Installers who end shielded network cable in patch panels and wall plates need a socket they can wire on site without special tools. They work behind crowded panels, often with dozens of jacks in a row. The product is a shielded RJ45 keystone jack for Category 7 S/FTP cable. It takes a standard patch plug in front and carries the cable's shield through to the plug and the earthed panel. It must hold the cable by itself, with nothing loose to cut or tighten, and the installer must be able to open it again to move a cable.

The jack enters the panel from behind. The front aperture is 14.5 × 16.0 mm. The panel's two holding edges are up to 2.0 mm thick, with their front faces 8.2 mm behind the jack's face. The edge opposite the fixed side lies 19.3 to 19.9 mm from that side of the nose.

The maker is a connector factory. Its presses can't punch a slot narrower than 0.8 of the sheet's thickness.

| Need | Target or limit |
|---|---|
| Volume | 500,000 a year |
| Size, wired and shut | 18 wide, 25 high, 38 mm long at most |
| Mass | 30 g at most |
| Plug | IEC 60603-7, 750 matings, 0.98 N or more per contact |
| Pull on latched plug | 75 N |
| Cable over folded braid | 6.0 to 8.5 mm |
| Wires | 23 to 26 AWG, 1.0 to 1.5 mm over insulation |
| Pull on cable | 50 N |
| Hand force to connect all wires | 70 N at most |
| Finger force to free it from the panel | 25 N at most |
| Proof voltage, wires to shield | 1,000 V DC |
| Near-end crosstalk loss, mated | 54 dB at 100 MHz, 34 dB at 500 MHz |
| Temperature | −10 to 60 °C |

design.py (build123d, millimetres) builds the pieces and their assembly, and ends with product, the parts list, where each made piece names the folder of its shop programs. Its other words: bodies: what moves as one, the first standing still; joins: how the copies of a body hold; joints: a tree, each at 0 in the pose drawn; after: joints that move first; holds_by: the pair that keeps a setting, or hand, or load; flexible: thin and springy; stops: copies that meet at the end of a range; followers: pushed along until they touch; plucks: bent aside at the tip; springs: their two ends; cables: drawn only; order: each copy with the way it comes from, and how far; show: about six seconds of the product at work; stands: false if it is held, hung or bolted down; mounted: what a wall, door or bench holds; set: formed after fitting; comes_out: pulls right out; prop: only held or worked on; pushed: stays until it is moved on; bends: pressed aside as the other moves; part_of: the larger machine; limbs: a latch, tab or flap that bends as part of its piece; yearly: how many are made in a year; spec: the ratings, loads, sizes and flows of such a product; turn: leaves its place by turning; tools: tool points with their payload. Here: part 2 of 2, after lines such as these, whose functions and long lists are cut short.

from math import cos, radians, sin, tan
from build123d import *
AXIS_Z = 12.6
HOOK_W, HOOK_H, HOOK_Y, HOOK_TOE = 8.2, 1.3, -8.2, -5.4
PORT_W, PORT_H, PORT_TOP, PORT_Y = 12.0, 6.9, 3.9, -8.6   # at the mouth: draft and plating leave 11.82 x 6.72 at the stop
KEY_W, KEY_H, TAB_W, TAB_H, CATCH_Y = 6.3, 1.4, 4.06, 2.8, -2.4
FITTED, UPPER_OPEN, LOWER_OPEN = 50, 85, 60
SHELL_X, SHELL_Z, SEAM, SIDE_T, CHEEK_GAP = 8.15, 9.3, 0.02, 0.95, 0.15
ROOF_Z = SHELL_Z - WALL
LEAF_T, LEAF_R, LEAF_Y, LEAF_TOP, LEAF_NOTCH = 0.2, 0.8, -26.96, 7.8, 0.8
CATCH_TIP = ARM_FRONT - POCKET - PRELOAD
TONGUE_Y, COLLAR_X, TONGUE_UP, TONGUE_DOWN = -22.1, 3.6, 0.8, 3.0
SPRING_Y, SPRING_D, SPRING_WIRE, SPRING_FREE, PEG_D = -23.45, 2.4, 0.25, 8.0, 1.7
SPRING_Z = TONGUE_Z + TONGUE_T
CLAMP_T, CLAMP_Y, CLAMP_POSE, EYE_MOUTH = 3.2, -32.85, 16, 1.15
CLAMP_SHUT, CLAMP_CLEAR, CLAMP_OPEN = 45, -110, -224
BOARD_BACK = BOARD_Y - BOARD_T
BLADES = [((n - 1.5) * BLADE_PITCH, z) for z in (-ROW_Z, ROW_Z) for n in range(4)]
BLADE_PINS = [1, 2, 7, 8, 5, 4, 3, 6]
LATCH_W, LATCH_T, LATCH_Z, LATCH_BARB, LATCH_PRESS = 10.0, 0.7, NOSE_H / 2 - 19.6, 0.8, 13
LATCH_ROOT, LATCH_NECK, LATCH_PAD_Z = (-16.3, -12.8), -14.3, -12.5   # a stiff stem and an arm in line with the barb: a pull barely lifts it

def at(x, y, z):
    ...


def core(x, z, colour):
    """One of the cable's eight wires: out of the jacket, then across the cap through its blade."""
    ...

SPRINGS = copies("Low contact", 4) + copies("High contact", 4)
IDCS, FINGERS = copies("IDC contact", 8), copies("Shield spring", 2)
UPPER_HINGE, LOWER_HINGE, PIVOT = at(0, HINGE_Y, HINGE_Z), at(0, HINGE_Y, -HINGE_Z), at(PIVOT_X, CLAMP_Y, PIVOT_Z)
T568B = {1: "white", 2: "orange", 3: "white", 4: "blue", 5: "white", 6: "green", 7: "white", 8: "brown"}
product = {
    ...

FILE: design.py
    "stops": [{"joint": "tongue", "at": TONGUE_DOWN, "between": ["Tongue-1", "Upper shell-1"]}, {"joint": "tongue", "at": -TONGUE_UP, "between": ["Tongue-1", "Upper shell-1"]},
              {"joint": "upper", "at": 0, "between": ["Upper shell-1", "Body-1"]}, {"joint": "upper", "at": UPPER_OPEN, "between": ["Upper shell-1", "Body-1"]},
              {"joint": "lower", "at": LOWER_OPEN, "between": ["Lower shell-1", "Body-1"]}],
    "bends": [["Braid-1", "Ratchet clamp-1"], ["Braid-1", "Tongue-1"], ["Catch spring-1", "Lower shell-1"]],
    "plucks": [["Ratchet clamp-1", "Lower shell-1"]],

    "limbs": [{"name": "latch", "of": "IDC block-1", "box": [[-LATCH_W, BOARD_BACK, -AXIS_Z - 1], [LATCH_W, 0, -SHELL_Z - 0.5]],
               "at": at(0, BOARD_BACK, LATCH_PAD_Z + LATCH_T / 2), "axis": [1, 0, 0], "range": [0, LATCH_PRESS]}],
    "springs": [{"copy": "Tongue spring-1", "from": ["tongue", at(0, SPRING_Y, SPRING_Z)], "to": ["upper", at(0, SPRING_Y, ROOF_Z)]}],
    "cables": [core(x, z, T568B[pin]) for (x, z), pin in zip(BLADES, BLADE_PINS)],
    "order": [
        {"group": "insert", "steps": [
            {"put": ["Board-1"]},
            {"put": IDCS, "from": [0, -1, 0], "travel": 3},
            {"put": ["Carrier-1"], "from": [0, 1, 0], "travel": 3},
            {"put": SPRINGS, "from": [0, 1, 0], "travel": 15},
            {"put": ["IDC block-1"], "from": [0, -1, 0], "travel": 18}]},
        {"group": "sprung shell", "steps": [
            {"put": ["Upper shell-1"]},
            {"put": ["Catch spring-1"], "path": [[0, LEAF_Y - CATCH_TIP - 0.05, 0], [0, 0, -10]]}]},
        {"group": "lid", "steps": [
            {"put": ["Tongue-1"]},
            {"put": ["Tongue spring-1"], "from": [0, 0, 1], "travel": 5},
            {"put": ["@sprung shell"], "from": [0, 0, 1], "travel": 10}]},
        {"group": "wired cap", "steps": [
            {"put": ["Cable-1"]},
            {"put": ["Braid-1"], "from": [0, 1, 0], "travel": 22},
            {"put": ["Wire cap-1"], "from": [0, 1, 0], "travel": 3}]},
        {"put": ["Body-1"]},
        {"put": FINGERS, "from": [0, -1, 0], "travel": 16},
        {"put": ["@insert"], "from": [0, -1, 0], "travel": 18},
        # The maker stakes the shells in and clips the clamp on; the installer opens them again for the wired cap
        {"put": ["@wired cap"], "from": [0, -1, 0], "travel": 8},
        {"put": ["@lid"], "turn": {"at": UPPER_HINGE, "axis": [-1, 0, 0], "angle": FITTED}, "from": [0, 0, 1], "travel": 8},
        {"put": ["Lower shell-1"], "turn": {"at": LOWER_HINGE, "axis": [1, 0, 0], "angle": FITTED}, "from": [0, 0, -1], "travel": 12},
        {"put": ["Ratchet clamp-1"], "turn": {"at": PIVOT, "axis": [0, -1, 0], "angle": 90 - CLAMP_POSE}, "from": [0, 0, 1], "travel": 14},
    ],
    "show": [{"move": move, "seconds": seconds} for move, seconds in [
        ({"ratchet": CLAMP_CLEAR}, 0.7), ({"lower": LOWER_OPEN}, 0.6), ({"upper": UPPER_OPEN}, 0.6), ({"cap": 8}, 0.6), ({"cap": 0}, 0.6),
        ({"upper": 0}, 0.6), ({"lower": 0}, 0.6), ({"ratchet": 0}, 0.6), ({"ratchet": 25}, 0.9), ({"latch": LATCH_PRESS}, 0.3), ({"latch": 0}, 0.3)]],
    "stands": False, "mounted": ["Body-1"], "part_of": "patch panel",
    "spec": {
        "mates": [["Body-1", "RJ45 jack"], ["Body-1", "keystone jack"]],
        "swap": {"pull": [0, -1, 0], "grip": "Upper shell-1", "release": "latch", "tools": False},
        "amps": {"Low contact-1": 1.5, "High contact-1": 1.5, "IDC contact-1": 1.5},   # an RJ45 contact's rating; IEEE 802.3at draws 0.3
        "loads": [{"on": "Body-1", "newtons": 75, "way": [0, 1, 0], "at": at(2.6, CATCH_Y, PORT_TOP + 2)},
                  {"on": "Ratchet clamp-1", "newtons": 20, "way": [0, 0, -1], "at": at(-2.7, CLAMP_Y + CLAMP_T / 2, 9.6)},
                  {"on": "IDC block-1", "newtons": 20, "way": [0, 1, 0], "at": at(0, HOOK_Y, LATCH_Z - LATCH_BARB / 2)}],   # the latch's share of a 50 N pull on the cable
    },
}
